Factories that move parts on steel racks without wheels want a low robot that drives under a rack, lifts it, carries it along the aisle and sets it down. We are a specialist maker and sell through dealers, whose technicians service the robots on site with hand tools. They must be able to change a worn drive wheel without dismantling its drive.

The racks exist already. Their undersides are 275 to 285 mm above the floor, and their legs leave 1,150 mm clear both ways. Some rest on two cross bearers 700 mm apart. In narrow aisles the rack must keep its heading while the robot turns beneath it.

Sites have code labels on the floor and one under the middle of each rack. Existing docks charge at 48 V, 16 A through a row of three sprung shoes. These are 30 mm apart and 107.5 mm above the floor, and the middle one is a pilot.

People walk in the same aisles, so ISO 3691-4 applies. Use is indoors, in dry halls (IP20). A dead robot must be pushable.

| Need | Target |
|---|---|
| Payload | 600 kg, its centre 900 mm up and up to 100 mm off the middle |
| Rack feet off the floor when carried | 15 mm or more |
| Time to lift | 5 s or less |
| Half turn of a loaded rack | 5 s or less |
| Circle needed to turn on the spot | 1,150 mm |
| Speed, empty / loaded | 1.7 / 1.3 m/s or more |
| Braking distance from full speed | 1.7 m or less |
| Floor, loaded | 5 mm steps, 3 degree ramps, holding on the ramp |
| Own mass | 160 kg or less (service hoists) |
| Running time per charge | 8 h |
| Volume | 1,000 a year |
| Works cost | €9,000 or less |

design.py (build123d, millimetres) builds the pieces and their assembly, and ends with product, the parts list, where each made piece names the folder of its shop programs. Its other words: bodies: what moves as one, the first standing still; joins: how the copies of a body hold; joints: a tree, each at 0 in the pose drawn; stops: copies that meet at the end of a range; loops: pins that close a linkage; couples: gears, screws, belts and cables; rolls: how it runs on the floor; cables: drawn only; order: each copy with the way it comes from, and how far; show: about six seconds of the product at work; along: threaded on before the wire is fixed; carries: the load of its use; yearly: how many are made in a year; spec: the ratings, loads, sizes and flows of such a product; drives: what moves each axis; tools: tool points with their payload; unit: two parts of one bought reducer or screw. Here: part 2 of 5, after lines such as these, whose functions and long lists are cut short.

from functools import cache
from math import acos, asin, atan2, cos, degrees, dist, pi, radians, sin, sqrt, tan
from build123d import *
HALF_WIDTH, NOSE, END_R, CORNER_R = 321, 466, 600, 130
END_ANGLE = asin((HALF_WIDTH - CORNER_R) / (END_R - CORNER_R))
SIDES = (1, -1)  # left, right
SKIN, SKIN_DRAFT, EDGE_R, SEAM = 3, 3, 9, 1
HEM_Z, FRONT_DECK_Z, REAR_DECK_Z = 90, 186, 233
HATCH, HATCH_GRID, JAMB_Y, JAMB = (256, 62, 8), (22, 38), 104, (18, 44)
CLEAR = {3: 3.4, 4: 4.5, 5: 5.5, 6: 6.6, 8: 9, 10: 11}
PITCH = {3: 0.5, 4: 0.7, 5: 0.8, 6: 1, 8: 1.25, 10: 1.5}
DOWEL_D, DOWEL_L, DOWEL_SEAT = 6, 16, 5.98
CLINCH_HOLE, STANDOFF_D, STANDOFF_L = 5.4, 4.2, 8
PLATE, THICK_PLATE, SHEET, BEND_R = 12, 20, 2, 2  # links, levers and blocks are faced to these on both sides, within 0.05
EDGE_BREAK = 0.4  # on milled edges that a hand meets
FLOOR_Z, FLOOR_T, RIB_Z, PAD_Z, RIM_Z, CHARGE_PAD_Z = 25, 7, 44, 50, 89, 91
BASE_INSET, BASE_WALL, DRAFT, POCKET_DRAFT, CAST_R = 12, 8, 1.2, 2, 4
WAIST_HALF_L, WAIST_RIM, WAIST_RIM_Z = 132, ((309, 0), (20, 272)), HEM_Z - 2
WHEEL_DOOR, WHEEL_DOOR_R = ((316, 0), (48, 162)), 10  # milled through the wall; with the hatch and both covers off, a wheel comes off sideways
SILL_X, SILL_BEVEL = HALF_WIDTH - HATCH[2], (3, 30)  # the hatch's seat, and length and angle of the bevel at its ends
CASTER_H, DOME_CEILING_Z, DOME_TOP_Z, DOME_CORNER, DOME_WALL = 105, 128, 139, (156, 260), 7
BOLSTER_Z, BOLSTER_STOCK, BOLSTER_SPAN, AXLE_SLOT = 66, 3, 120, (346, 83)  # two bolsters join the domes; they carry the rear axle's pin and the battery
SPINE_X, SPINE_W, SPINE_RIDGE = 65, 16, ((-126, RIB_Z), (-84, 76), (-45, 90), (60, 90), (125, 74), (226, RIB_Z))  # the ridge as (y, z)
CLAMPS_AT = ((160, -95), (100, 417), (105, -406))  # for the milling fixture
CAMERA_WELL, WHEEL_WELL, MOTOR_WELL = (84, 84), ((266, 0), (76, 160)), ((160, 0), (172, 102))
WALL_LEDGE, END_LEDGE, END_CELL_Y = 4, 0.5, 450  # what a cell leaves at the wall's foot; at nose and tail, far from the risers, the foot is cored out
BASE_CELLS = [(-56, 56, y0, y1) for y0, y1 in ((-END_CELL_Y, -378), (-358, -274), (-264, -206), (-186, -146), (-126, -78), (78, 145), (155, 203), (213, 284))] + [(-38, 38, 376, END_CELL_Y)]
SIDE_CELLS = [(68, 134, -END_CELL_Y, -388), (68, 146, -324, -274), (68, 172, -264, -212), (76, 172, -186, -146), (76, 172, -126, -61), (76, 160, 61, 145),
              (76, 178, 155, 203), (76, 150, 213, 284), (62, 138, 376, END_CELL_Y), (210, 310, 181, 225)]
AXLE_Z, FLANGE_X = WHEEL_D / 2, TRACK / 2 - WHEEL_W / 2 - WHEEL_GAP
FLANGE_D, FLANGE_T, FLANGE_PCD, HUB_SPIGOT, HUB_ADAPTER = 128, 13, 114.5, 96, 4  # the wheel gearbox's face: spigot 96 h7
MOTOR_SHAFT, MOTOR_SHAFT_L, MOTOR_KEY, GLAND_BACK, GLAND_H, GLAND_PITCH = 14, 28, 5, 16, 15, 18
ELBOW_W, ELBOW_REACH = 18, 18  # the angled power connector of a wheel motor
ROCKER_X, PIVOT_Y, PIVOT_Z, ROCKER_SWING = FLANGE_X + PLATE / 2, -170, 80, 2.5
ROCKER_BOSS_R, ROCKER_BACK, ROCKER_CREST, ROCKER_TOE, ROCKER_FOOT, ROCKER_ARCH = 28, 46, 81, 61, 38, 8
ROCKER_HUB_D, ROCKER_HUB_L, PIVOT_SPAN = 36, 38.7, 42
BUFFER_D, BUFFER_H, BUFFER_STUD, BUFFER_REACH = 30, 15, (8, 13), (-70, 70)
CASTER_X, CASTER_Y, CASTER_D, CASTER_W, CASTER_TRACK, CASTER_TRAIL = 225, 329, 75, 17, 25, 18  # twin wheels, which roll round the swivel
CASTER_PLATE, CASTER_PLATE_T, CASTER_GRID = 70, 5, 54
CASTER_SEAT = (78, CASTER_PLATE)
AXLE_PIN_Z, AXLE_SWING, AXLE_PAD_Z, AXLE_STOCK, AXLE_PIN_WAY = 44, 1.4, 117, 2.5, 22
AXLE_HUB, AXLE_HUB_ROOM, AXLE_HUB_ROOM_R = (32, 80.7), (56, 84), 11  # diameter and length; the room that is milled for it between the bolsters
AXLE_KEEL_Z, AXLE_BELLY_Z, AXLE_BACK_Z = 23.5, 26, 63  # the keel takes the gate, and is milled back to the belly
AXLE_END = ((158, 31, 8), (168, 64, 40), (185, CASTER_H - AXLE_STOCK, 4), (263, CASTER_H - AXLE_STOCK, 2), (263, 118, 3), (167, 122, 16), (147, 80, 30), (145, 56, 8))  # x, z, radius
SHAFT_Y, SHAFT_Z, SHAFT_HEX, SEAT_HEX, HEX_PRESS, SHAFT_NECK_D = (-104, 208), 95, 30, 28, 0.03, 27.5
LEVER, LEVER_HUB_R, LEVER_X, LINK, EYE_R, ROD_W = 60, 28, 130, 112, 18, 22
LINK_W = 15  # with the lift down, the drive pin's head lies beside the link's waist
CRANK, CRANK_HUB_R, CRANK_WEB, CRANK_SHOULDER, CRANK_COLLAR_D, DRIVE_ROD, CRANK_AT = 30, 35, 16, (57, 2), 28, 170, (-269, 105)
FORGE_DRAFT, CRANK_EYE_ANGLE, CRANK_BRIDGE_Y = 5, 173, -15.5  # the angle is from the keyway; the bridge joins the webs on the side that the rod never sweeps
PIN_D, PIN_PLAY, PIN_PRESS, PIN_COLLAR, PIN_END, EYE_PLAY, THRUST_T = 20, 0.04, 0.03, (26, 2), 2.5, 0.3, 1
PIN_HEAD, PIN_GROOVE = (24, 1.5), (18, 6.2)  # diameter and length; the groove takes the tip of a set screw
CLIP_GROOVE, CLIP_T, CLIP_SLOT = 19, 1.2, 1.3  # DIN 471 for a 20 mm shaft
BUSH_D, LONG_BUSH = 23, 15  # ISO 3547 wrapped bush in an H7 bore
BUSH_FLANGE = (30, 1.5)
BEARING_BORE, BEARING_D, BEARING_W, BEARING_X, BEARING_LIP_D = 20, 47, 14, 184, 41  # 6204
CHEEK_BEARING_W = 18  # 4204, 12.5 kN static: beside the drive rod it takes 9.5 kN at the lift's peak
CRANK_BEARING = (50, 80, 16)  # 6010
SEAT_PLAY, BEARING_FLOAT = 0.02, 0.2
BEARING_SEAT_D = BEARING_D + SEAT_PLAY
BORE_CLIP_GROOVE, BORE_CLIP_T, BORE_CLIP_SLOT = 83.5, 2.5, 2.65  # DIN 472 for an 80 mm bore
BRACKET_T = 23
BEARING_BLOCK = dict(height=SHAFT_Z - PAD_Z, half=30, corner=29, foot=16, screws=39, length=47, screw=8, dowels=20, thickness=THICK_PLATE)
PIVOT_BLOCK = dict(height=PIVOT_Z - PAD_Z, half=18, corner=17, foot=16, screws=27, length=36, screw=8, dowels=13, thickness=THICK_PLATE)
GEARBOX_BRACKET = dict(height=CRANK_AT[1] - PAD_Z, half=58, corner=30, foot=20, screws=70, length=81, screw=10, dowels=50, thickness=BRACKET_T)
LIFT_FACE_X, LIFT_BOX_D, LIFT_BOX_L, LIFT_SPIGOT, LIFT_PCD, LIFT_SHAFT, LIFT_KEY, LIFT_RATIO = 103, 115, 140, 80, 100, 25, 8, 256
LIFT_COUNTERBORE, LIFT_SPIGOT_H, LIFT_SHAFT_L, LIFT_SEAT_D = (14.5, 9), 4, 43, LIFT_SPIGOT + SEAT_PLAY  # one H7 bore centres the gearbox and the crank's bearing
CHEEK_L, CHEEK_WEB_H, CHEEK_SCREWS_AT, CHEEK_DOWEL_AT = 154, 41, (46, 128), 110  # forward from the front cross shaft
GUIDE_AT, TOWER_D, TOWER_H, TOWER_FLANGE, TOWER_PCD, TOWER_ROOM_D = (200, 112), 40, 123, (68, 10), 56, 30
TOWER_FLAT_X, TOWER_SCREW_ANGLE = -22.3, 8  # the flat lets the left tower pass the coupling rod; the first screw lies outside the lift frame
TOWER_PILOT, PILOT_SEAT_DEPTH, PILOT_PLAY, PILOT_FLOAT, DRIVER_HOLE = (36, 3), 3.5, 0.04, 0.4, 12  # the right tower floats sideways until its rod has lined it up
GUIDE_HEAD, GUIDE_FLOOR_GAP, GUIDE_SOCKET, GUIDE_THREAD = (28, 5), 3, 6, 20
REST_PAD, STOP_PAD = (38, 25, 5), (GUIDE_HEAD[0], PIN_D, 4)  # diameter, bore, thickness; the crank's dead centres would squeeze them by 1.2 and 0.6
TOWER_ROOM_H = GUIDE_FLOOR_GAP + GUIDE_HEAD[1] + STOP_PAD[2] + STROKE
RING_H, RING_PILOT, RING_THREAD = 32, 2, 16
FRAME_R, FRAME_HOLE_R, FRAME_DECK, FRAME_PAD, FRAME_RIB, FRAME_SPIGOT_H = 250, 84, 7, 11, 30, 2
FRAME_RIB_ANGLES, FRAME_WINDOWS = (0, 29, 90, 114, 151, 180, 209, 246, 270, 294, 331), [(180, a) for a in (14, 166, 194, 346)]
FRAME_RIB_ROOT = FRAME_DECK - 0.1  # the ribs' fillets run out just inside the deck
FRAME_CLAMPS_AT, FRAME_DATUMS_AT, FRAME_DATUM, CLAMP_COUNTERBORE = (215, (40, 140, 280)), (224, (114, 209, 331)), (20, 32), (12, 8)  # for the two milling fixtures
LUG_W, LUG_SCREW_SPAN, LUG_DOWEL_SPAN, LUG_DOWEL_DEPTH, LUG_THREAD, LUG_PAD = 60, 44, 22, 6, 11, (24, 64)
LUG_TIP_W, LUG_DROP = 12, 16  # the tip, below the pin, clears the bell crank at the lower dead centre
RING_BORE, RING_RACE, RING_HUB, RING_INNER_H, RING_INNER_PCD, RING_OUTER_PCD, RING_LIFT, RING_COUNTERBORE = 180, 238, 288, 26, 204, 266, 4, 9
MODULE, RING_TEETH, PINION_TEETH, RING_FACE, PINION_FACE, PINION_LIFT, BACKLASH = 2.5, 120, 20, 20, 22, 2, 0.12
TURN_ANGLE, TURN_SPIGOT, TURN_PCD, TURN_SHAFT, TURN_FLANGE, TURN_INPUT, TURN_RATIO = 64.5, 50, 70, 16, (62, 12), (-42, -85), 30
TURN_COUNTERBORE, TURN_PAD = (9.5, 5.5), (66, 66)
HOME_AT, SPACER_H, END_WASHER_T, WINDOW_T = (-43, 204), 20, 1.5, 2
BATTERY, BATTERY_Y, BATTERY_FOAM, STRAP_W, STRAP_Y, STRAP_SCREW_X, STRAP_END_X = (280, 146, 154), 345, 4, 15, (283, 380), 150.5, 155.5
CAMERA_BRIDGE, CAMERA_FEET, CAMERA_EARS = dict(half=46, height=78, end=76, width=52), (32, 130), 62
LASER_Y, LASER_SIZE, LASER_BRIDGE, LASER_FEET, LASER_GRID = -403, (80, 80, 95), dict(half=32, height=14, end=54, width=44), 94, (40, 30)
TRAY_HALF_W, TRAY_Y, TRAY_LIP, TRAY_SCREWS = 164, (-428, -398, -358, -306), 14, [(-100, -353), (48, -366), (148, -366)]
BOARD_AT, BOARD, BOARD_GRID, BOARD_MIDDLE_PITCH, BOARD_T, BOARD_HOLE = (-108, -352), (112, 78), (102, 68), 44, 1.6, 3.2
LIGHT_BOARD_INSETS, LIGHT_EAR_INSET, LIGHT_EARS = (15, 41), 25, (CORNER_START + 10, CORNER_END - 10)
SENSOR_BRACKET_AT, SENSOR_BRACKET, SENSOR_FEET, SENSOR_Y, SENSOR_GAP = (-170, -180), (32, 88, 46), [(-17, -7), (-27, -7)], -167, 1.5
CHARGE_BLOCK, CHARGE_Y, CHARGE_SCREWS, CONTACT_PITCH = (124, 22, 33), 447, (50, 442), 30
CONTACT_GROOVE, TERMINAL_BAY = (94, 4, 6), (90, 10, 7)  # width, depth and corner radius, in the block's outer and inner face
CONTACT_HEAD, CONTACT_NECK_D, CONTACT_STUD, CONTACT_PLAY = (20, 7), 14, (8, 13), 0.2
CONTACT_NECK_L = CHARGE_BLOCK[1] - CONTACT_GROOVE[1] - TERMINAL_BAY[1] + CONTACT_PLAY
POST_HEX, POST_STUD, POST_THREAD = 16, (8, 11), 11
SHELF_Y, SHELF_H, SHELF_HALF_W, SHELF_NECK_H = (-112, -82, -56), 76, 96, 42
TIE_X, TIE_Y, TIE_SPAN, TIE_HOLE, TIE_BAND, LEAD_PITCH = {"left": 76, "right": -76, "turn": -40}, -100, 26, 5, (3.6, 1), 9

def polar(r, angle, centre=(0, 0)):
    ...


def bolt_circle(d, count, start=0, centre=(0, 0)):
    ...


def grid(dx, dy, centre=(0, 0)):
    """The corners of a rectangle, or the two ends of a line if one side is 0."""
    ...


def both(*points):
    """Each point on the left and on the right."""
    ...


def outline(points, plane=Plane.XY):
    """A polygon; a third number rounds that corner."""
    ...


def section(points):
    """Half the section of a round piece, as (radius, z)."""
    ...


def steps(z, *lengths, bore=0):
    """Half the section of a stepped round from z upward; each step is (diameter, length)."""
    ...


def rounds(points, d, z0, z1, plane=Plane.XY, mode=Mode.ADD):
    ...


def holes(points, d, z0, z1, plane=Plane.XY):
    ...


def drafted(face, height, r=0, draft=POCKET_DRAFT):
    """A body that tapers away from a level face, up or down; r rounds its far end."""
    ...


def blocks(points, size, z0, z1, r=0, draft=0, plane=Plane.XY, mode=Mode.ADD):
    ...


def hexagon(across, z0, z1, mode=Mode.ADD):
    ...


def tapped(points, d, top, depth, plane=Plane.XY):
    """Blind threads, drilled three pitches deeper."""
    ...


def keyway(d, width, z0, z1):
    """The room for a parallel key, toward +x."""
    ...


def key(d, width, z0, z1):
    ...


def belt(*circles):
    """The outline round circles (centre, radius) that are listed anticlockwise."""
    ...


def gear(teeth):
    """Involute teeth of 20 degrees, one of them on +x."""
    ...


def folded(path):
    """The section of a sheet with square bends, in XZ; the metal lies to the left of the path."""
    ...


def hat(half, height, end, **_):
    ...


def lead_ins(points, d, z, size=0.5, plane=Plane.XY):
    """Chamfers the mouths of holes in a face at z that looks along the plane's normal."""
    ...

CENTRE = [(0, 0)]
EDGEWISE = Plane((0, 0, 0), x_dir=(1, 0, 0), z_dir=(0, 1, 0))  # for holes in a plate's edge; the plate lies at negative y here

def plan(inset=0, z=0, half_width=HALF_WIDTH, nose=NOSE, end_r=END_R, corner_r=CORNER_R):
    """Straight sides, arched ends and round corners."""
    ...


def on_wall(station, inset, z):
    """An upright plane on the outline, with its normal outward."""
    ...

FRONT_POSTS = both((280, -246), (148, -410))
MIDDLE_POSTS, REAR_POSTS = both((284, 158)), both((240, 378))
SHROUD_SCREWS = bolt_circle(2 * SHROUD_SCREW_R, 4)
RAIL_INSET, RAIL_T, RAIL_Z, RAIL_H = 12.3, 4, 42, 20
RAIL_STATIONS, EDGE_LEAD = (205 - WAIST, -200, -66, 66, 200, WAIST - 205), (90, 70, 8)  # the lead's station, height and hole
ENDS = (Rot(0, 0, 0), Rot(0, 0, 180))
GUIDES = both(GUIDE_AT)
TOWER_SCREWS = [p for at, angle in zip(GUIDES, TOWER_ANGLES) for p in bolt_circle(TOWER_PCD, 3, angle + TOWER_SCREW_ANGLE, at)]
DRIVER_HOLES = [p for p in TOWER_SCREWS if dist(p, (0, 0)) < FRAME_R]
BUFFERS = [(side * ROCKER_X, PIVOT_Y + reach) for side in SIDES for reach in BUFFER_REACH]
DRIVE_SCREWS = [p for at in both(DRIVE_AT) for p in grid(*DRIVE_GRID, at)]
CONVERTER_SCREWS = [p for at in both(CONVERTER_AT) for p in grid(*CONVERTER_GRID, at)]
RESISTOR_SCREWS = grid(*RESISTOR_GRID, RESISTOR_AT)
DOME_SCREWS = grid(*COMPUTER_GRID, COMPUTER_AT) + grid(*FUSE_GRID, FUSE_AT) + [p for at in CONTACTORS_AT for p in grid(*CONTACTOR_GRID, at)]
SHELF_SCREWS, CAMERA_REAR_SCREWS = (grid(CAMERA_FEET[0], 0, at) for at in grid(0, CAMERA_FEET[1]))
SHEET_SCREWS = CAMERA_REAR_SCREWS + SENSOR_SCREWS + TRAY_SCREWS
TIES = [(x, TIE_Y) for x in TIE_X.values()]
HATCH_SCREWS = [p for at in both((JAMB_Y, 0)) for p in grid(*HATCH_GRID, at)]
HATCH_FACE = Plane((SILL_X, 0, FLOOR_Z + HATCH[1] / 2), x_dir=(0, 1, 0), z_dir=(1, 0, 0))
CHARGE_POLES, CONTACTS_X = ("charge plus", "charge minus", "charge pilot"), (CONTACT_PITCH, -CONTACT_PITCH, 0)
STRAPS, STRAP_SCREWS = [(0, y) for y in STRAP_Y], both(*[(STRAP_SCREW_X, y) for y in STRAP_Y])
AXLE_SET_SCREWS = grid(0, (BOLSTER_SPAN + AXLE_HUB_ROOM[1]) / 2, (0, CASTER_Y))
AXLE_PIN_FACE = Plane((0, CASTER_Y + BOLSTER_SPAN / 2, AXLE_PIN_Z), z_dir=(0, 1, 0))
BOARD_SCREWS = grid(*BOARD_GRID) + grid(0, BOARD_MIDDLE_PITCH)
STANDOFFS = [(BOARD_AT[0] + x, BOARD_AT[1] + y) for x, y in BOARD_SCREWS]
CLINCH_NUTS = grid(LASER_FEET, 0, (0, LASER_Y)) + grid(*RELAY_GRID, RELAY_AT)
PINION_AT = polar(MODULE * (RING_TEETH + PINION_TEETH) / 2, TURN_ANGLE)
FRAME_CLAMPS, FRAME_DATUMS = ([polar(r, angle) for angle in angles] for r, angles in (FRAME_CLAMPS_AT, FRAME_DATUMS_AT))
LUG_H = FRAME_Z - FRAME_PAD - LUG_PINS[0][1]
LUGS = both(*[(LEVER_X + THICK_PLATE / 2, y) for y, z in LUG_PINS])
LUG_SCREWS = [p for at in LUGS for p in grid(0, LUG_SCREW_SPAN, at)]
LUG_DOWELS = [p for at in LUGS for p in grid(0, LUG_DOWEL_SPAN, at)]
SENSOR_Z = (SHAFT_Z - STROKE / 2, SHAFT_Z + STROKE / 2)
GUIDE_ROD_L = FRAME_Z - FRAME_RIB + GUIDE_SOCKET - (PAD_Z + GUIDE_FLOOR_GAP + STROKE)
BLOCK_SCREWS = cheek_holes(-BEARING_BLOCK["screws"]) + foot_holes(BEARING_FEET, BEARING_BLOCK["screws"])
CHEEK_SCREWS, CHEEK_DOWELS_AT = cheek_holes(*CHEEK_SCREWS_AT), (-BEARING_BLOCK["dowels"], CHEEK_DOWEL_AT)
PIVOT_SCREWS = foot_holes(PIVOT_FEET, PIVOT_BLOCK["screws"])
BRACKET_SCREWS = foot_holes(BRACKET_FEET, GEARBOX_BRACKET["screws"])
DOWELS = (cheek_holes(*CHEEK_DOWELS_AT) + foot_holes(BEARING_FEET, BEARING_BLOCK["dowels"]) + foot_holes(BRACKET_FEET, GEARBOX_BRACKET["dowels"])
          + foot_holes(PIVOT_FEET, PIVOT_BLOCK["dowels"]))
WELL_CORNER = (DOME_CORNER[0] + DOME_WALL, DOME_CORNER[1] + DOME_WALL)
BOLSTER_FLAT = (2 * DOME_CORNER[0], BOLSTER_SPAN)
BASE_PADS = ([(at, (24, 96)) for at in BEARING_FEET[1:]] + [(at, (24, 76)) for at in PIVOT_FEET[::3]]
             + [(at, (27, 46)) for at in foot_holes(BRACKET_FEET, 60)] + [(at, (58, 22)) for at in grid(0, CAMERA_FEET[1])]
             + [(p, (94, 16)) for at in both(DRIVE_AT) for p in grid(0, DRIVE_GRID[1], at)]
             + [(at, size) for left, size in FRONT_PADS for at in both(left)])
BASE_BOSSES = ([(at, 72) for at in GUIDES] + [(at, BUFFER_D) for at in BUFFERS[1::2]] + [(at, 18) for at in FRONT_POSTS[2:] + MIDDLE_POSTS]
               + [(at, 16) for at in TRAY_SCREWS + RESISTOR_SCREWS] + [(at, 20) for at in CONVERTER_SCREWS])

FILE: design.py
BASE_THREADS = [(DRIVE_SCREWS + CONVERTER_SCREWS + RESISTOR_SCREWS + SHELF_SCREWS + SHEET_SCREWS, 4, PAD_Z, 10), (STRAP_SCREWS, 5, BOLSTER_Z, 10),
                (both(CHARGE_SCREWS), 5, CHARGE_PAD_Z, 14), (TOWER_SCREWS, 6, PAD_Z, 12), (FRONT_POSTS + MIDDLE_POSTS, POST_STUD[0], PAD_Z, POST_STUD[1] + 2),
                (BLOCK_SCREWS + CHEEK_SCREWS + PIVOT_SCREWS + BUFFERS, 8, PAD_Z, 16), (BRACKET_SCREWS, 10, PAD_Z, 17.5)]  # places, thread, face, depth
DOME_THREADS = [(REAR_POSTS, POST_STUD[0]), (DOME_SCREWS, 4)]


def cell(x0, x1, y0, y1, inset, z, r=9):
    """A field of the base between ribs and its wall."""
    inside = plan(inset)
    with BuildSketch() as sketch:
        with Locations(((x0 + x1) / 2, (y0 + y1) / 2)):
            Rectangle(abs(x1 - x0), abs(y1 - y0))
        add(inside, mode=Mode.INTERSECT)
        offset(amount=-r)
        offset(amount=r)
    return Pos(0, 0, z) * sketch.face()


def base_cell(x0, x1, y0, y1):
    """The pocket of a field, down to the floor; at nose and tail it takes the wall's fillet with it."""
    ledge, top = (END_LEDGE, RIB_Z + CAST_R) if END_CELL_Y in (-y0, y1) else (WALL_LEDGE, RIB_Z)
    return drafted(cell(x0, x1, y0, y1, BASE_INSET + BASE_WALL + ledge, top), FLOOR_Z + FLOOR_T - top, CAST_R)


def boss(d, height, foot_r=3):
    """A cast boss of diameter d at its top, with draft and a fillet at its foot."""
    root = d / 2 + height * tan(radians(POCKET_DRAFT))
    with BuildPart() as part:
        revolve(section([(0, -1), (root + foot_r, -1), (root + foot_r, 0), (root, 0, foot_r), (d / 2, height), (0, height)]), Axis.Z)
    return part.part


def base_room(top):
    """All that is open above the ribs: the inside of the wall and the air over it, less the two caster domes."""
    with BuildPart() as part:
        add(drafted(plan(BASE_INSET + BASE_WALL - (top - RIB_Z) * tan(radians(DRAFT)), top).face(), RIB_Z - top, 0, DRAFT))
        blocks(CENTRE, (2 * (HALF_WIDTH - SKIN - BASE_WALL + 1), 2 * (WAIST_HALF_L - 14)), top, RIB_Z, 8, DRAFT)
        fillet(part.edges().group_by(Axis.Z)[0], 3)
        blocks(CENTRE, (3 * HALF_WIDTH, 3 * NOSE), RIM_Z, top)
        blocks(both((DOME_CORNER[0] + 150, DOME_CORNER[1] + 150)), (300, 300), FLOOR_Z, top + 1, 20, POCKET_DRAFT, mode=Mode.SUBTRACT)
    return part.part


def caster_well(side):
    """The room under a rear dome."""
    return drafted(cell(side * WELL_CORNER[0], side * HALF_WIDTH, WELL_CORNER[1], NOSE, BASE_INSET + BASE_WALL, FLOOR_Z, 14), DOME_CEILING_Z - FLOOR_Z, CAST_R)


def spine():
    """One of the two deep ribs between the camera well and the motor wells."""
    (front, _), (rear, _) = SPINE_RIDGE[0], SPINE_RIDGE[-1]
    with BuildPart() as part:
        blocks([(0, (front + rear) / 2)], (SPINE_W, rear - front), RIB_Z, DOME_TOP_Z, draft=DRAFT)
        ridge = [SPINE_RIDGE[0], *[(y, z, 40) for y, z in SPINE_RIDGE[1:-1]], SPINE_RIDGE[-1]]
        extrude(outline(ridge, Plane.YZ), SPINE_W, both=True, mode=Mode.INTERSECT)
    return part.part


def tower_seats():
    """The recesses for the towers' pilots: round on the left, a little oblong on the right."""
    with BuildSketch(Plane.XY.offset(PAD_Z)) as sketch:
        with Locations(GUIDES[0]):
            Circle(TOWER_PILOT[0] / 2)
        with Locations(GUIDES[1]):
            SlotCenterToCenter(PILOT_FLOAT, TOWER_PILOT[0])
    return sketch.sketch


def base_wells():
    """The rooms for casters, camera, wheels and wheel motors, all open to the floor."""
    front = [drafted(cell(side * WELL_CORNER[0], side * HALF_WIDTH, 3 - WELL_CORNER[1], -NOSE, BASE_INSET + BASE_WALL + 1, PAD_Z, 45), FLOOR_Z - PAD_Z) for side in SIDES]
    rear = [caster_well(side) for side in SIDES]
    with BuildPart() as part:
        add(front + rear)
        blocks(CENTRE, CAMERA_WELL, PAD_Z, FLOOR_Z, 16, POCKET_DRAFT)
        for at, size in (WHEEL_WELL, MOTOR_WELL):
            blocks(both(at), size, PAD_Z, FLOOR_Z, 8, POCKET_DRAFT)
    return part.part


def base_pads(stock):
    """All that stands on the base's floor and ribs: spines, jambs, pads and bosses."""
    floor = FLOOR_Z + FLOOR_T
    spread = 2 * (PAD_Z - floor) * tan(radians(POCKET_DRAFT))
    with BuildPart() as part:
        add([Pos(side * SPINE_X, 0) * spine() for side in SIDES])
        blocks(grid(2 * SILL_X - JAMB[0], 2 * JAMB_Y), JAMB, RIB_Z, RIM_Z, CAST_R, DRAFT)
        for size in sorted({size for at, size in BASE_PADS}):
            blocks([at for at, s in BASE_PADS if s == size], (size[0] + spread, size[1] + spread), floor, PAD_Z + stock, CAST_R, POCKET_DRAFT)
        add([Pos(*at, floor) * boss(d, PAD_Z + stock - floor) for at, d in BASE_BOSSES])
        add([Pos(*at, RIB_Z) * boss(13, CHARGE_PAD_Z + stock - RIB_Z, 1) for at in both(CHARGE_SCREWS)])
    return part.part


@cache
def base_casting(stock=0):
    """The base without its holes; stock stands on every face that is milled."""
    top = DOME_TOP_Z + stock
    floor, wells, pads = FLOOR_Z + FLOOR_T, base_wells(), base_pads(stock)
    with BuildPart() as part:
        extrude(plan(BASE_INSET, FLOOR_Z), top - FLOOR_Z, taper=DRAFT)
        blocks(CENTRE, (2 * (HALF_WIDTH - SKIN), 2 * WAIST_HALF_L), FLOOR_Z, RIM_Z, 8, DRAFT)
        add(base_room(top + 1), mode=Mode.SUBTRACT)
        fields = BASE_CELLS + [(side * x0, side * x1, y0, y1) for x0, x1, y0, y1 in SIDE_CELLS for side in SIDES]
        add([base_cell(*field) for field in fields], mode=Mode.SUBTRACT)
        blocks([(0, CASTER_Y)], (2 * WELL_CORNER[0] + DOME_WALL, BOLSTER_SPAN), floor, BOLSTER_Z + BOLSTER_STOCK, draft=DRAFT)
        blocks([(0, CASTER_Y)], AXLE_SLOT, DOME_TOP_Z + BOLSTER_STOCK, FLOOR_Z, CAST_R, DRAFT, mode=Mode.SUBTRACT)
        add(wells, mode=Mode.SUBTRACT)
        add(pads)
    return part.part


def wall_holes():
    """The mouths of the holes in the base's wall, with their diameter and depth: threads for the rails and the hatches, and a way for each safety edge's lead."""
    station, z, d = EDGE_LEAD
    front = [([on_wall(s, BASE_INSET, RAIL_Z + RAIL_H / 2).location for s in RAIL_STATIONS], 4, BASE_WALL + 3),
             ([HATCH_FACE.location * Pos(*at) for at in HATCH_SCREWS], 8, JAMB[0] + 3), ([on_wall(station, BASE_INSET, z).location], d, BASE_WALL + 2)]
    return [([Plane(end * at) for end in ENDS for at in mouths], d, depth) for mouths, d, depth in front]


def sill_line():
    """The left hatch's seat from above, with its bevelled ends."""
    length, angle = SILL_BEVEL
    rear = [(SILL_X, WAIST_HALF_L - length), (SILL_X - length * tan(radians(angle)), WAIST_HALF_L)]
    return [(x, -y) for x, y in rear[::-1]] + rear


def base_cuts():
    """What is milled out of the base: wheel doors, rims, hatch seats, the bolsters' tops, the room for the axle's hub and the towers' seats. Their edges on the underside are broken."""
    with BuildPart() as part:
        blocks(both(WHEEL_DOOR[0]), WHEEL_DOOR[1], FLOOR_Z, RIM_Z, WHEEL_DOOR_R)
        with BuildSketch(Plane.XY.offset(WAIST_RIM_Z)):
            with Locations(*both(WAIST_RIM[0])):
                SlotOverall(*WAIST_RIM[1][::-1], rotation=90)
        extrude(amount=HEM_Z - WAIST_RIM_Z)
        sill = outline([*sill_line(), (HALF_WIDTH, WAIST_HALF_L), (HALF_WIDTH, -WAIST_HALF_L)], Plane.XY.offset(FLOOR_Z))
        extrude([end * sill for end in ENDS], RIM_Z - FLOOR_Z)
        blocks([(0, CASTER_Y)], BOLSTER_FLAT, BOLSTER_Z, RIM_Z)
        blocks([(0, CASTER_Y)], AXLE_HUB_ROOM, FLOOR_Z, BOLSTER_Z, AXLE_HUB_ROOM_R)
        for points, size, r in ((both(WHEEL_DOOR[0]), WHEEL_DOOR[1], WHEEL_DOOR_R), ([(0, CASTER_Y)], AXLE_HUB_ROOM, AXLE_HUB_ROOM_R),
                                (both((HALF_WIDTH, 0)), (2 * HATCH[2], 3 * WAIST_HALF_L), CAST_R)):
            blocks(points, [side + 2 * EDGE_BREAK for side in size], FLOOR_Z, FLOOR_Z + 2 * EDGE_BREAK, r + EDGE_BREAK, draft=45)
        extrude(tower_seats(), PILOT_SEAT_DEPTH, dir=(0, 0, -1))
    return part.part


def base_drillings():
    """What is drilled out of the base; a blind thread is drilled three pitches deeper."""
    rails, (hatch_mouths, size, depth), leads = wall_holes()
    with BuildPart() as part:
        rounds(CENTRE, PIN_D, -BOLSTER_SPAN, 0, AXLE_PIN_FACE)
        rounds(CENTRE, AXLE_PIN_WAY, 1, NOSE - AXLE_PIN_FACE.origin.Y, AXLE_PIN_FACE)
        rounds(AXLE_SET_SCREWS, 6, AXLE_PIN_Z, BOLSTER_Z)
        rounds(both(*CLAMPS_AT), CLEAR[6], FLOOR_Z, RIB_Z)
        with Locations(*[(x, y, FLOOR_Z) for x, y in both(*CLAMPS_AT)]):
            Cone(CLEAR[6] / 2 + 2 * EDGE_BREAK, CLEAR[6] / 2, 2 * EDGE_BREAK)
        rounds(DOWELS, DOWEL_SEAT, PAD_Z - DOWEL_L / 2, PAD_Z)
        for points, d in DOME_THREADS:
            rounds(points, d, DOME_CEILING_Z - CAST_R, DOME_TOP_Z)
        for mouths, d, length in (rails, leads, (hatch_mouths, size, depth), (hatch_mouths, size - PITCH[size], depth + 3 * PITCH[size])):
            with Locations(*mouths):
                Cylinder(d / 2, 2 * length)
        for points, d, top, length in BASE_THREADS:
            rounds(points, d, top - length, top)
            rounds(points, d - PITCH[d], top - length - 3 * PITCH[d], top)
    return part.part


def make_base():
    casting, cuts, drillings = base_casting(), base_cuts(), base_drillings()
    with BuildPart() as part:
        add(casting)
        add(cuts, mode=Mode.SUBTRACT)
        add(drillings, mode=Mode.SUBTRACT)
    return part.part


ROCKER_AXLE = (-PIVOT_Y, AXLE_Z - PIVOT_Z)


def belly(x):
    """A point of the rocker's underside, which lies flat on a buffer at each end of the swing."""
    return x, (PAD_Z + BUFFER_H - PIVOT_Z) / cos(radians(ROCKER_SWING)) + abs(x) * tan(radians(ROCKER_SWING))


def make_rocker_arm():
    """Drawn about its pivot, with x toward the rear and y up."""
    seat, caster = CASTER_H + PLATE - PIVOT_Z, -CASTER_Y - PIVOT_Y
    toe, heel, neck = caster - ROCKER_FOOT / 2, caster + ROCKER_FOOT / 2, caster + CASTER_SEAT[1] / 2 + 6
    with BuildPart() as part:
        beam = outline([belly(ROCKER_AXLE[0]), belly(0), (*belly(BUFFER_REACH[0] - BUFFER_D / 2 - 8), 8), (neck, seat + ROCKER_ARCH, 6), (heel, seat + ROCKER_ARCH, 3),
                        (heel, seat), (toe, seat), (toe, ROCKER_TOE, 8), (neck, ROCKER_CREST, 40), (30, ROCKER_BACK, 80), (ROCKER_AXLE[0], ROCKER_BACK)])
        with BuildSketch() as side:
            add(beam)
            Circle(ROCKER_BOSS_R)
            with Locations(ROCKER_AXLE):
                Circle(FLANGE_D / 2)
            fillet(side.vertices().filter_by_position(Axis.X, 50, ROCKER_AXLE[0]), 12)
        extrude(amount=PLATE)
        holes([ROCKER_AXLE], HUB_SPIGOT, 0, PLATE)
        holes(bolt_circle(FLANGE_PCD, 4, 0, ROCKER_AXLE), 6, 0, PLATE)
        holes(CENTRE, ROCKER_HUB_D + 0.1, 0, PLATE)
    return part.part


def make_rocker_hub():
    with BuildPart() as part:
        revolve(steps(0, (ROCKER_HUB_D, ROCKER_HUB_L), bore=BUSH_D), Axis.Z)
        chamfer(part.edges().filter_by(GeomType.CIRCLE), 0.5)
    return part.part


def make_caster_seat():
    with BuildPart() as part:
        blocks(CENTRE, CASTER_SEAT, 0, PLATE, 8)
        holes(grid(CASTER_GRID, CASTER_GRID), 6, 0, PLATE)
    return part.part


AXLE_SEAT_X, AXLE_PAD_SEAT_D = CASTER_X - CASTER_PLATE / 2 - 1, REST_PAD[0] + 0.5
AXLE_CASTER_SCREWS = [p for at in both((CASTER_X, 0)) for p in grid(CASTER_GRID, CASTER_GRID, at)]


def axle_casting():
    """The rear axle about its pin, with y up; it has draft to each side of its parting."""
    end = [(x, z - AXLE_PIN_Z, r) for x, z, r in AXLE_END]
    side = outline([(0, AXLE_KEEL_Z - AXLE_PIN_Z, 200), *end, (0, AXLE_BACK_Z - AXLE_PIN_Z, 200), *[(-x, y, r) for x, y, r in end[::-1]]])
    hub = Pos(0, 0, CASTER_PLATE / 2) * boss(AXLE_HUB[0], (AXLE_HUB[1] - CASTER_PLATE) / 2 + AXLE_STOCK, 0.6)
    with BuildPart() as part:
        extrude(side, CASTER_PLATE / 2)
        draft(part.faces().filter_by(Plane.XY, reverse=True), Plane.XY, DRAFT)
        add(hub)
        mirror(about=Plane.XY)
    return part.part


def make_rear_axle():
    casting = axle_casting()
    with BuildPart() as part:
        add(casting)
        blocks([(0, AXLE_BELLY_Z - AXLE_PIN_Z + DOME_TOP_Z / 2)], (2 * HALF_WIDTH, DOME_TOP_Z), -AXLE_HUB[1] / 2, AXLE_HUB[1] / 2, mode=Mode.INTERSECT)
        blocks(both((AXLE_SEAT_X + CASTER_PLATE, 0)), (2 * CASTER_PLATE,) * 2, 0, CASTER_H - AXLE_PIN_Z, plane=EDGEWISE, mode=Mode.SUBTRACT)
        holes(both((CASTER_X, 0)), AXLE_PAD_SEAT_D, AXLE_PAD_Z - AXLE_PIN_Z, DOME_CEILING_Z, EDGEWISE)
        holes(AXLE_CASTER_SCREWS, 6, 0, DOME_CEILING_Z, EDGEWISE)
        holes(CENTRE, BUSH_D, -AXLE_HUB[1] / 2, AXLE_HUB[1] / 2)
        for face in (Plane.XY, -Plane.XY):
            lead_ins(CENTRE, BUSH_D, AXLE_HUB[1] / 2, plane=face)
    return part.part


def pillow(height, half, corner, foot, screws, length, screw, dowels, thickness):
    """A block of thick plate about its bore, on two feet."""
    right = [(length, -height), (length, foot - height, 1), (half, foot - height, 2), (half, half, corner)]
    extrude(outline(right + [(-p[0], *p[1:]) for p in right[::-1]]), thickness)
    holes(grid(2 * screws, 0, (0, -thickness / 2)), CLEAR[screw], -height, foot - height, EDGEWISE)
    holes(grid(2 * dowels, 0, (0, -thickness / 2)), DOWEL_D + 0.05, -height, DOWEL_L / 2 + 1 - height, EDGEWISE)


def make_pivot_block():
    with BuildPart() as part:
        pillow(**PIVOT_BLOCK)
        holes(CENTRE, PIN_D, 0, THICK_PLATE)
        lead_ins(CENTRE, PIN_D, THICK_PLATE)
        holes([(0, -THICK_PLATE / 2)], 6, 0, PIVOT_BLOCK["half"], EDGEWISE)
    return part.part


def plain_pin(length):
    with BuildPart() as part:
        rounds(CENTRE, PIN_D - PIN_PLAY, 0, length)
        chamfer(part.edges().filter_by(GeomType.CIRCLE), 1)
    return part.part


def make_pivot_pin():
    return plain_pin(PIVOT_SPAN + 2 * THICK_PLATE)


def make_axle_pin():
    return plain_pin(BOLSTER_SPAN)


# Lift

def bearing_seat(width):
    holes(CENTRE, BEARING_LIP_D, 0, THICK_PLATE)
    holes(CENTRE, BEARING_SEAT_D, THICK_PLATE - width - BEARING_FLOAT, THICK_PLATE)
    lead_ins(CENTRE, BEARING_SEAT_D, THICK_PLATE)


def make_bearing_block():
    with BuildPart() as part:
        pillow(**BEARING_BLOCK)
        bearing_seat(BEARING_W)
    return part.part


CHEEK_EYE = (SHAFT_Y[0] - CRANK_AT[0], CRANK_AT[1] - SHAFT_Z)

def make_lift_cheek():
    """Carries the front cross shaft and the crank's outer journal, so that the drive rod's thrust closes in steel; x is toward the front."""
    height, half, corner, foot, length = (BEARING_BLOCK[size] for size in ("height", "half", "corner", "foot", "length"))
    (x, y), web, middle = CHEEK_EYE, CHEEK_WEB_H - height, -THICK_PLATE / 2
    with BuildPart() as part:
        extrude(outline([(-length, -height), (CHEEK_L, -height), (CHEEK_L, foot - height, 10), (x + EYE_R, y - 10, 12), (x + EYE_R, y + EYE_R, EYE_R - 1),
                         (x - EYE_R, y + EYE_R, EYE_R - 1), (x - EYE_R, web, 8), (half, web, 5), (half, half, corner), (-half, half, corner),
                         (-half, foot - height, 2), (-length, foot - height, 1)]), THICK_PLATE)
        bearing_seat(CHEEK_BEARING_W)
        holes([CHEEK_EYE], BUSH_D, 0, THICK_PLATE)
        lead_ins([CHEEK_EYE], BUSH_D, THICK_PLATE)
        holes([(-BEARING_BLOCK["screws"], middle)], CLEAR[8], -height, foot - height, EDGEWISE)
        holes([(at, middle) for at in CHEEK_SCREWS_AT], CLEAR[8], -height, web, EDGEWISE)
        holes([(at, middle) for at in CHEEK_DOWELS_AT], DOWEL_D + 0.05, -height, DOWEL_L / 2 + 1 - height, EDGEWISE)
    return part.part


BORE_CLIP_Z = BRACKET_T - CRANK_BEARING[2]


def make_gearbox_bracket():
    """A circlip in the bore stops the crank's bearing, clear of the gearbox's spigot."""
    with BuildPart() as part:
        pillow(**GEARBOX_BRACKET)
        holes(CENTRE, LIFT_SEAT_D, 0, BRACKET_T)
        holes(CENTRE, BORE_CLIP_GROOVE, BORE_CLIP_Z - BORE_CLIP_SLOT, BORE_CLIP_Z)
        lead_ins(CENTRE, LIFT_SEAT_D, BRACKET_T)
        lead_ins(CENTRE, LIFT_SEAT_D, 0, plane=-Plane.XY)
        holes(bolt_circle(LIFT_PCD, 4, 45), CLEAR[8], 0, BRACKET_T)
        holes(bolt_circle(LIFT_PCD, 4, 45), LIFT_COUNTERBORE[0], BRACKET_T - LIFT_COUNTERBORE[1], BRACKET_T)
    return part.part


SEAT_END, SEAT_LEAD_IN = LEVER_X + THICK_PLATE, 4


def make_cross_shaft():
    """Each bell crank is pressed on a milled hexagon, up to the shoulder of the bar."""
    journal = (BEARING_BORE + 0.01, CHEEK_BEARING_W)  # k6
    with BuildPart() as part:
        hexagon(SEAT_HEX + HEX_PRESS, -BEARING_X, BEARING_X)
        hexagon(SHAFT_HEX, -LEVER_X, LEVER_X)
        lead_in = [(0, SEAT_END + SEAT_LEAD_IN), (SHAFT_NECK_D / 2, SEAT_END + SEAT_LEAD_IN), (SHAFT_NECK_D / 2 + SEAT_LEAD_IN, SEAT_END)]
        revolve(section(lead_in + [(r, -z) for r, z in lead_in[::-1]]), Axis.Z, mode=Mode.INTERSECT)
        revolve(steps(-BEARING_X - journal[1], journal, (SHAFT_NECK_D, 2 * BEARING_X), journal), Axis.Z)
        chamfer([part.edges().sort_by(Axis.Z)[k] for k in (0, -1)], 1)
    return part.part


BELL_CRANK_EYES = [(0, LEVER), (-LEVER, 0)]
LEVER_SET_SCREW = Plane((*polar(SEAT_HEX / 2, -30), THICK_PLATE / 2), z_dir=(*polar(1, -30), 0))
PIN_SET_SCREW = Plane((-LEVER - PIN_GROOVE[0] / 2, 0, THICK_PLATE / 2), z_dir=(-1, 0, 0))


def make_bell_crank():
    with BuildPart() as part:
        extrude(belt(((0, 0), LEVER_HUB_R), *[(eye, EYE_R) for eye in BELL_CRANK_EYES]), THICK_PLATE)
        hexagon(SEAT_HEX, 0, THICK_PLATE, Mode.SUBTRACT)
        holes(BELL_CRANK_EYES, PIN_D, 0, THICK_PLATE)
        lead_ins(BELL_CRANK_EYES, PIN_D, THICK_PLATE)
        holes(CENTRE, 6, -1, LEVER_HUB_R, LEVER_SET_SCREW)
        holes(CENTRE, 6, 0, EYE_R, PIN_SET_SCREW)
    return part.part


def make_frame_lug():
    with BuildPart() as part:
        extrude(outline([(LUG_W / 2, LUG_H), (-LUG_W / 2, LUG_H), (-LUG_W / 2, 4, 4),
                         (-LUG_TIP_W / 2, -LUG_DROP, 12), (LUG_TIP_W / 2, -LUG_DROP, 12), (LUG_W / 2, 4, 4)]), THICK_PLATE)
        holes(CENTRE, PIN_D, 0, THICK_PLATE)
        lead_ins(CENTRE, PIN_D, THICK_PLATE)
        tapped(grid(LUG_SCREW_SPAN, 0, (0, -THICK_PLATE / 2)), 6, LUG_H, LUG_THREAD, EDGEWISE)
        holes(grid(LUG_DOWEL_SPAN, 0, (0, -THICK_PLATE / 2)), DOWEL_D + 0.05, LUG_H - LUG_DOWEL_DEPTH, LUG_H, EDGEWISE)
    return part.part


def rod(length, width=ROD_W):
    eyes = [(0, 0), (length, 0)]
    with BuildPart() as part:
        with BuildSketch() as side:
            with Locations((length / 2, 0)):
                Rectangle(length, width)
            with Locations(*eyes):
                Circle(EYE_R)
            fillet([v for v in side.vertices() if abs(v.Y) > 1], 20)
        extrude(amount=PLATE)
        holes(eyes, BUSH_D, 0, PLATE)
        lead_ins(eyes, BUSH_D, PLATE)
    return part.part


def make_lift_link():
    return rod(LINK, LINK_W)


def make_coupling_rod():
    return rod(SHAFT_Y[1] - SHAFT_Y[0])


def make_drive_rod():
    return rod(DRIVE_ROD)


SHORT_JOURNAL = PLATE + 2 * EYE_PLAY
LONG_JOURNAL, LONG_COLLAR = 2 * (THRUST_T + SHORT_JOURNAL), 2 * THRUST_T + SHORT_JOURNAL
CRANK_X, CRANK_EYE = LIFT_FACE_X + BORE_CLIP_Z, polar(CRANK, CRANK_EYE_ANGLE)
CRANK_FORK = LEVER_X + THICK_PLATE + THRUST_T - CRANK_X
CRANK_WEBS = (CRANK_BEARING[2] + CRANK_SHOULDER[1], CRANK_FORK + SHORT_JOURNAL + CRANK_WEB)
CRANK_JOURNAL = (BEARING_X - BUSH_FLANGE[1] - EYE_PLAY - CRANK_X, BEARING_X + LONG_BUSH - CRANK_X)
CRANK_PIN_L, LEVER_PIN_L = 2 * CRANK_WEB + SHORT_JOURNAL, SHORT_JOURNAL + PIN_COLLAR[1] + THICK_PLATE
CRANK_SET_SCREW = Plane((*polar(CRANK + PIN_GROOVE[0] / 2, CRANK_EYE_ANGLE), CRANK_WEBS[1] - CRANK_WEB / 2), z_dir=(*polar(1, CRANK_EYE_ANGLE), 0))


def crank_body(stock=0):
    """Both webs and the bridge as forged, with draft to each side of the parting."""
    inner, outer = CRANK_WEBS
    parting = (Pos(0, 0, (inner + outer) / 2) * belt(((0, 0), CRANK_HUB_R), (CRANK_EYE, EYE_R))).face()
    with BuildPart() as part:
        add([drafted(parting, way * ((outer - inner) / 2 + stock), stock, FORGE_DRAFT) for way in SIDES])
    return part.part


def make_crank():
    """A fork between two journals of its own: they take the rod's 7 kN, and the gearbox's shaft gives only torque."""
    outer, (collar, end) = CRANK_WEBS[1], CRANK_JOURNAL
    with BuildPart() as part:
        add(crank_body())
        revolve(steps(0, (CRANK_BEARING[0] + 0.01, CRANK_BEARING[2]), CRANK_SHOULDER), Axis.Z)  # k6
        revolve(steps(outer, (CRANK_COLLAR_D, collar - outer), (PIN_D - PIN_PLAY, end - collar)), Axis.Z)
        chamfer([part.edges().sort_by(Axis.Z)[k] for k in (0, -1)], 0.8)
        blocks([(0, CRANK_BRIDGE_Y + CRANK_HUB_R)], (4 * CRANK_HUB_R, 2 * CRANK_HUB_R), CRANK_FORK, CRANK_FORK + SHORT_JOURNAL, mode=Mode.SUBTRACT)
        holes(CENTRE, LIFT_SHAFT, 0, CRANK_FORK)
        keyway(LIFT_SHAFT, LIFT_KEY, 0, CRANK_FORK)
        holes([CRANK_EYE], PIN_D, outer - CRANK_PIN_L - 1, outer)
        lead_ins([CRANK_EYE], PIN_D, outer)
        holes(CENTRE, 6, 0, EYE_R, CRANK_SET_SCREW)
    return part.part


def pin(collar):
    """Its seat, below z = 0, is pressed in; above are the collar, the journal and the circlip's groove."""
    d = PIN_D - PIN_PLAY
    with BuildPart() as part:
        revolve(steps(-THICK_PLATE, (PIN_D + PIN_PRESS, THICK_PLATE), (PIN_COLLAR[0], collar), (d, SHORT_JOURNAL), (CLIP_GROOVE, CLIP_SLOT), (d, PIN_END)), Axis.Z)
        chamfer([part.edges().sort_by(Axis.Z)[k] for k in (0, -1)], 0.8)
    return part.part


def make_link_pin():
    return pin(PIN_COLLAR[1])


def make_coupling_pin():
    return pin(LONG_COLLAR)


def make_drive_pin():
    """Pressed in from behind up to its head. The drive rod lies next to the bell crank, and the coupling rod beyond it pulls the other way."""
    d = PIN_D - PIN_PLAY
    with BuildPart() as part:
        revolve(steps(-THICK_PLATE - PIN_HEAD[1], PIN_HEAD, (PIN_D + PIN_PRESS, THICK_PLATE), (d, LONG_JOURNAL), (CLIP_GROOVE, CLIP_SLOT), (d, PIN_END)), Axis.Z)
        chamfer(part.edges().sort_by(Axis.Z)[-1], 0.8)
    return part.part


def slip_pin(length, groove_at):
    """A headed pin that is pushed in by hand; a set screw stands in its groove."""
    d, land = PIN_D - PIN_PLAY, groove_at - PIN_GROOVE[1] / 2
    with BuildPart() as part:
        revolve(steps(-PIN_HEAD[1], PIN_HEAD, (d, land), PIN_GROOVE, (d, length - land - PIN_GROOVE[1])), Axis.Z)
        chamfer(part.edges().sort_by(Axis.Z)[-1], 0.8)
    return part.part


SLIP_PINS = {"Crank pin": (CRANK_PIN_L, CRANK_WEB / 2), "Lever pin": (LEVER_PIN_L, LEVER_PIN_L - THICK_PLATE / 2)}


def make_crank_pin():
    return slip_pin(*SLIP_PINS["Crank pin"])


def make_lever_pin():
    return slip_pin(*SLIP_PINS["Lever pin"])


def make_guide_tower():
    pilot_d, pilot_h = TOWER_PILOT
    with BuildPart() as part:
        revolve(steps(-pilot_h, (pilot_d - PILOT_PLAY, pilot_h), TOWER_FLANGE, (TOWER_D, TOWER_H - TOWER_FLANGE[1])), Axis.Z)
        chamfer(part.edges().sort_by(Axis.Z)[0], 1)
        holes(CENTRE, BUSH_D, 0, TOWER_H)
        holes(CENTRE, TOWER_ROOM_D, -pilot_h, TOWER_ROOM_H)
        lead_ins(CENTRE, BUSH_D, TOWER_H)
        holes(bolt_circle(TOWER_PCD, 3, TOWER_SCREW_ANGLE), CLEAR[6], 0, TOWER_FLANGE[1])
        split(bisect_by=Plane.YZ.offset(TOWER_FLAT_X))
    return part.part


def make_guide_rod():
    """The pad on its head meets the tower's shoulder at the top of the stroke."""
    with BuildPart() as part:
        revolve(steps(0, GUIDE_HEAD, (PIN_D - PIN_PLAY, GUIDE_ROD_L - GUIDE_HEAD[1])), Axis.Z)
        chamfer([part.edges().sort_by(Axis.Z)[k] for k in (0, -1)], 0.8)
        tapped(CENTRE, 10, GUIDE_ROD_L, GUIDE_THREAD)
    return part.part


@cache
def frame_casting(stock=0):
    """The lift frame below its top face, without its holes; stock stands on the pads."""
    lean = (FRAME_RIB - FRAME_DECK) * tan(radians(POCKET_DRAFT))
    ring, rim_r = RING_INNER_PCD / 2 + 10, FRAME_R - 8
    with BuildPart() as part:
        revolve(section([(FRAME_HOLE_R, 0), (FRAME_HOLE_R + 0.3, -FRAME_DECK), (ring - 20, -FRAME_RIB, 2), (ring, -FRAME_RIB, 2), (ring + lean, -FRAME_DECK, CAST_R),
                         (rim_r - lean, -FRAME_DECK, CAST_R), (rim_r, -FRAME_RIB, 2), (FRAME_R - 1, -FRAME_RIB, 2), (FRAME_R, 0)]), Axis.Z)
        rib = [(9, 1 - FRAME_DECK), (9, -FRAME_RIB_ROOT), (4 + lean, -FRAME_RIB_ROOT, 3), (4, 3 - FRAME_RIB, 2)]
        for angle in FRAME_RIB_ANGLES:
            across = Plane((*polar(ring - 4, angle), 0), x_dir=(*polar(1, angle + 90), 0), z_dir=(*polar(1, angle), 0))
            extrude(outline(rib + [(-p[0], *p[1:]) for p in rib[::-1]], across), rim_r - ring + 7)
        blocks(LUGS, LUG_PAD, -FRAME_DECK, -FRAME_PAD - stock, CAST_R, POCKET_DRAFT)
        blocks([PINION_AT], TURN_PAD, -FRAME_DECK, -FRAME_PAD - stock, CAST_R, POCKET_DRAFT)
        hanging = [(at, 34, FRAME_RIB + stock) for at in GUIDES] + [(at, 16, FRAME_RIB - 2) for at in SHROUD_SCREWS]
        hanging += [(at, FRAME_DATUM[0], FRAME_DATUM[1] + stock) for at in FRAME_DATUMS]
        add([Pos(*at, -FRAME_DECK) * Rot(180, 0, 0) * boss(d, depth - FRAME_DECK, 2) for at, d, depth in hanging])
        with Locations(*[(*polar(r, angle), 0) for r, angle in FRAME_WINDOWS]):
            Cone(28.3, 28, FRAME_DECK, align=(Align.CENTER, Align.CENTER, Align.MAX), mode=Mode.SUBTRACT)
    return part.part


RING_SCREWS, TURN_SCREWS = bolt_circle(RING_INNER_PCD, 8), bolt_circle(TURN_PCD, 4, 45, PINION_AT)


def make_lift_frame():
    casting = frame_casting()
    with BuildPart() as part:
        add(casting)
        revolve(steps(0, (RING_BORE - 0.1, FRAME_SPIGOT_H), bore=2 * FRAME_HOLE_R), Axis.Z)
        tapped(RING_SCREWS, 8, 0, RING_THREAD)
        tapped(SHROUD_SCREWS, 5, 0, POST_THREAD)
        holes(LUG_SCREWS, CLEAR[6], -FRAME_PAD, 0)
        holes(LUG_DOWELS, DOWEL_SEAT, -FRAME_PAD, 0)
        holes(DRIVER_HOLES, DRIVER_HOLE, -FRAME_PAD, 0)
        holes(FRAME_CLAMPS + FRAME_DATUMS, CLEAR[6], -FRAME_DATUM[1], 0)
        holes(FRAME_DATUMS, CLAMP_COUNTERBORE[0], -CLAMP_COUNTERBORE[1], 0)
        with Locations(*[(x, y, -CLAMP_COUNTERBORE[1]) for x, y in FRAME_DATUMS]):  # the twist drill's point
            Cone(0, CLAMP_COUNTERBORE[0] / 2, 0.3 * CLAMP_COUNTERBORE[0], align=(Align.CENTER, Align.CENTER, Align.MAX), mode=Mode.SUBTRACT)
        holes(GUIDES, CLEAR[10], -FRAME_RIB, 0)
        holes(GUIDES, PIN_D, -FRAME_RIB, GUIDE_SOCKET - FRAME_RIB)
        lead_ins([(x, -y) for x, y in GUIDES], PIN_D, FRAME_RIB, plane=Plane(Rot(180, 0, 0)))
        holes([PINION_AT], TURN_SPIGOT, -FRAME_PAD, 0)
        holes(TURN_SCREWS, CLEAR[5], -FRAME_PAD, 0)
        holes(TURN_SCREWS, TURN_COUNTERBORE[0], -TURN_COUNTERBORE[1], 0)
        holes([HOME_AT], 8, -FRAME_DECK, 0)  # M8 x 1 for the home sensor
    return part.part


def make_camera_window():
    """Shuts the frame's bore against dirt and hands."""
    with BuildPart() as part:
        rounds(CENTRE, RING_BORE - 2, 0, WINDOW_T)
    return part.part


def pad(d, bore, thickness):
    with BuildPart() as part:
        revolve(steps(0, (d, thickness), bore=bore), Axis.Z)
    return part.part


def make_rest_pad():
    return pad(*REST_PAD)


def make_stop_pad():
    return pad(*STOP_PAD)


def make_pinion():
    with BuildPart() as part:
        extrude(gear(PINION_TEETH), PINION_FACE, dir=(0, 0, 1))
        holes(CENTRE, TURN_SHAFT, 0, PINION_FACE)
        keyway(TURN_SHAFT, MOTOR_KEY, 0, PINION_FACE)
    return part.part


# Sheet metal, boards and charging contacts

BATTERY_TRAY_HALF = BATTERY[1] / 2 + SHEET + 0.5
BATTERY_TRAY_PATH = [(-BATTERY_TRAY_HALF, TRAY_LIP), (-BATTERY_TRAY_HALF, 0), (BATTERY_TRAY_HALF, 0), (BATTERY_TRAY_HALF, TRAY_LIP)]
STRAP_PATH = hat(BATTERY[0] / 2 + 0.5, BATTERY[2] + BATTERY_FOAM, STRAP_END_X)
SHELF_PATH = [(SHELF_Y[0], SHELF_H), (SHELF_Y[1], SHELF_H), (SHELF_Y[1], 0), (SHELF_Y[2], 0)]
SENSOR_BRACKET_PATH = [(-SENSOR_BRACKET[0], 0), (0, 0), (0, SENSOR_BRACKET[1])]


def make_camera_bracket():
    with BuildPart() as part:
        extrude(folded(hat(**CAMERA_BRIDGE)), CAMERA_BRIDGE["width"] / 2, both=True)
        holes(grid(*CAMERA_FEET[::-1]) + grid(CAMERA_EARS, 0), CLEAR[4], 0, CAMERA_BRIDGE["height"] + SHEET)
    return part.part


def make_laser_bracket():
    with BuildPart() as part:
        extrude(folded(hat(**LASER_BRIDGE)), LASER_BRIDGE["width"] / 2, both=True)
        holes(grid(LASER_FEET, 0), CLEAR[4], 0, SHEET)
        holes(grid(*LASER_GRID), CLEAR[4], 0, LASER_BRIDGE["height"] + SHEET)
    return part.part


def make_sensor_bracket():
    with BuildPart() as part:
        extrude(folded(SENSOR_BRACKET_PATH), SENSOR_BRACKET[2] / 2, both=True)
        holes(SENSOR_FEET, CLEAR[4], 0, SHEET)
        holes([(SENSOR_Y - SENSOR_BRACKET_AT[1], z - PAD_Z) for z in SENSOR_Z], 8.5, -SHEET, 0, Plane.YZ)
    return part.part


def make_cable_shelf():
    """Holds the leads of the rockers and the lift frame above the front cross shaft; its x is the robot's y."""
    neck, top = CAMERA_BRIDGE["width"] / 2, SHELF_H + SHEET
    right = [(neck, 0), (neck, SHELF_NECK_H, 6), (SHELF_HALF_W, SHELF_H - 16, 4), (SHELF_HALF_W, top)]
    with BuildPart() as part:
        extrude(folded(SHELF_PATH), SHELF_HALF_W + 1, both=True)
        extrude(outline(right + [(-p[0], *p[1:]) for p in right[::-1]], Plane.YZ), SHELF_Y[0] - 1, mode=Mode.INTERSECT)
        holes([(y, -x) for x, y in SHELF_SCREWS], CLEAR[4], 0, SHEET)
        holes([(y, -x) for at in TIES for x, y in grid(TIE_SPAN, 0, at)], TIE_HOLE, SHELF_H, top)
    return part.part


def make_electronics_tray():
    nose, front, neck, back = TRAY_Y
    wide, laser, bay = TRAY_HALF_W, LASER_BRIDGE["end"] + 2, BOARD_AT[0] + BOARD[0] / 2 + 4
    with BuildPart() as part:
        extrude(outline([(-wide, back, 3), (-wide, front, 3), (-laser, front, 4), (-laser, nose, 4), (laser, nose, 4), (laser, front, 4), (wide, front, 3), (wide, neck, 3),
                         (bay, neck, 4), (bay, back, 4)]), SHEET)
        holes(TRAY_SCREWS, CLEAR[4], 0, SHEET)
        holes(CLINCH_NUTS, CLINCH_HOLE, 0, SHEET)
        holes(STANDOFFS, STANDOFF_D, 0, SHEET)
    return part.part


def make_battery_tray():
    """Its x is the robot's y."""
    with BuildPart() as part:
        extrude(folded(BATTERY_TRAY_PATH), BATTERY[0] / 2 - 10, both=True)
        blocks([(y - BATTERY_Y, x) for x, y in STRAPS], (STRAP_W, 2 * STRAP_END_X), 0, SHEET, 4)
        holes([(y - BATTERY_Y, x) for x, y in STRAP_SCREWS], CLEAR[5], 0, SHEET)
    return part.part


def make_battery_strap():
    with BuildPart() as part:
        extrude(folded(STRAP_PATH), STRAP_W / 2, both=True)
        holes(grid(2 * STRAP_SCREW_X, 0), CLEAR[5], 0, SHEET)
    return part.part


def make_io_board():
    with BuildPart() as part:
        blocks(CENTRE, BOARD, 0, BOARD_T, 3)
        holes(BOARD_SCREWS, BOARD_HOLE, 0, BOARD_T)
    return part.part


LIGHT_BOARD_HALF = degrees(pi / 2 - END_ANGLE) / 2
LIGHT_BOARD_HOLES = [polar(CORNER_R - LIGHT_EAR_INSET, way * degrees((LIGHT_EARS[1] - LIGHT_EARS[0]) / CORNER_R) / 2) for way in SIDES]
LIGHT_PLUG_R = CORNER_R - LIGHT_BOARD_INSETS[1]


def make_light_board():
    """An arc about the centre of the body's corner."""
    outer, inner = (CORNER_R - inset for inset in LIGHT_BOARD_INSETS)
    with BuildPart() as part:
        revolve(steps(0, (2 * outer, BOARD_T), bore=2 * inner).rotate(Axis.Z, -LIGHT_BOARD_HALF), Axis.Z, 2 * LIGHT_BOARD_HALF)
        holes(LIGHT_BOARD_HOLES, BOARD_HOLE, 0, BOARD_T)
    return part.part


def make_charge_block():
    width, depth, height = CHARGE_BLOCK
    face = Plane((0, depth / 2, height / 2), x_dir=(1, 0, 0), z_dir=(0, 1, 0))
    with BuildPart() as part:
        blocks(CENTRE, (width, depth), 0, height, 4)
        blocks([(0, -depth / 2)], (TERMINAL_BAY[0], 2 * TERMINAL_BAY[1]), 0, height, TERMINAL_BAY[2], mode=Mode.SUBTRACT)
        blocks(CENTRE, (CONTACT_GROOVE[0], CONTACT_HEAD[0] + CONTACT_PLAY), -CONTACT_GROOVE[1], 0, CONTACT_GROOVE[2], plane=face, mode=Mode.SUBTRACT)
        holes([(x, 0) for x in CONTACTS_X], CONTACT_NECK_D + CONTACT_PLAY, -depth, 0, face)
        holes(both((CHARGE_SCREWS[0], CHARGE_SCREWS[1] - CHARGE_Y)), CLEAR[5], 0, height)
    return part.part


def make_charge_contact():
    """The square head lies in the block's groove and can't turn. The neck stands proud of the block inside, so the nut clamps the lug on copper alone."""
    (side, head_t), (stud, stud_l) = CONTACT_HEAD, CONTACT_STUD
    with BuildPart() as part:
        blocks(CENTRE, (side, side), -head_t, 0)
        revolve(steps(0, (CONTACT_NECK_D, CONTACT_NECK_L), (stud - 1.4, 2), (stud, stud_l - 2)), Axis.Z)
        chamfer(part.edges().sort_by(Axis.Z)[-1], 0.8)
    return part.part


# Bought drives. A motor's face is at z = 0 and its shaft points to +z.

def motor_screws(pcd, **_):
    return bolt_circle(pcd, 4, 45)


def motor_case(frame, pcd, screw, z0, z1):
    """A length of the square case, fluted at the corners for the driver."""
    blocks(CENTRE, (frame, frame), z0, z1)
    flute = pcd / sqrt(8) - screw - 0.5
    blocks(grid(2 * flute + 20, 2 * flute + 20), (20, 20), z0, z1, screw, mode=Mode.SUBTRACT)


def make_stator(frame, length, spigot, pcd, screw, flange, elbow=False, **_):
    top = Plane((0, frame / 2, GLAND_BACK - length), x_dir=(1, 0, 0), z_dir=(0, 1, 0))
    with BuildPart() as part:
        motor_case(frame, pcd, screw, -length, -flange)
        blocks(CENTRE, (frame, frame), -flange, 0, 4)
        rounds(CENTRE, spigot - 0.04, 0, 3)
        glands = grid(2 * GLAND_PITCH if elbow else GLAND_PITCH, 0)  # beside an elbow, the encoder's lead takes the front gland and the other is plugged
        rounds(glands, 14, 0, GLAND_H - 4, top)
        rounds(glands, 11, 0, GLAND_H, top)
        if elbow:
            blocks(CENTRE, (ELBOW_W, 14), 0, GLAND_H + ELBOW_W / 2, 3, plane=top)
            rounds([(0, frame / 2 + GLAND_H)], ELBOW_W - 2, GLAND_BACK - length - ELBOW_REACH, GLAND_BACK - length)
        holes(motor_screws(pcd), CLEAR[screw], -flange, 0)
        revolve(steps(-length, (MOTOR_SHAFT + 1.06, 14), (0.55 * frame + 1, length - 28), (MOTOR_SHAFT + 1.06, 17)), Axis.Z, mode=Mode.SUBTRACT)
    return part.part


def make_rotor(frame, length, brake, encoder, **_):
    with BuildPart() as part:
        revolve(steps(-length - brake - encoder / 2, (30, 1), (8, encoder / 2 + brake - 9), (0.6 * frame, 4), (MOTOR_SHAFT + 1, 18.1),
                      (0.55 * frame, length - 28.2), (MOTOR_SHAFT + 1, 18.1), (MOTOR_SHAFT, MOTOR_SHAFT_L - 4)), Axis.Z)  # code disc, brake disc, magnets, shaft
        chamfer(part.edges().sort_by(Axis.Z)[-1], 0.5)
        key(MOTOR_SHAFT, MOTOR_KEY, 8, MOTOR_SHAFT_L - 2)
    return part.part
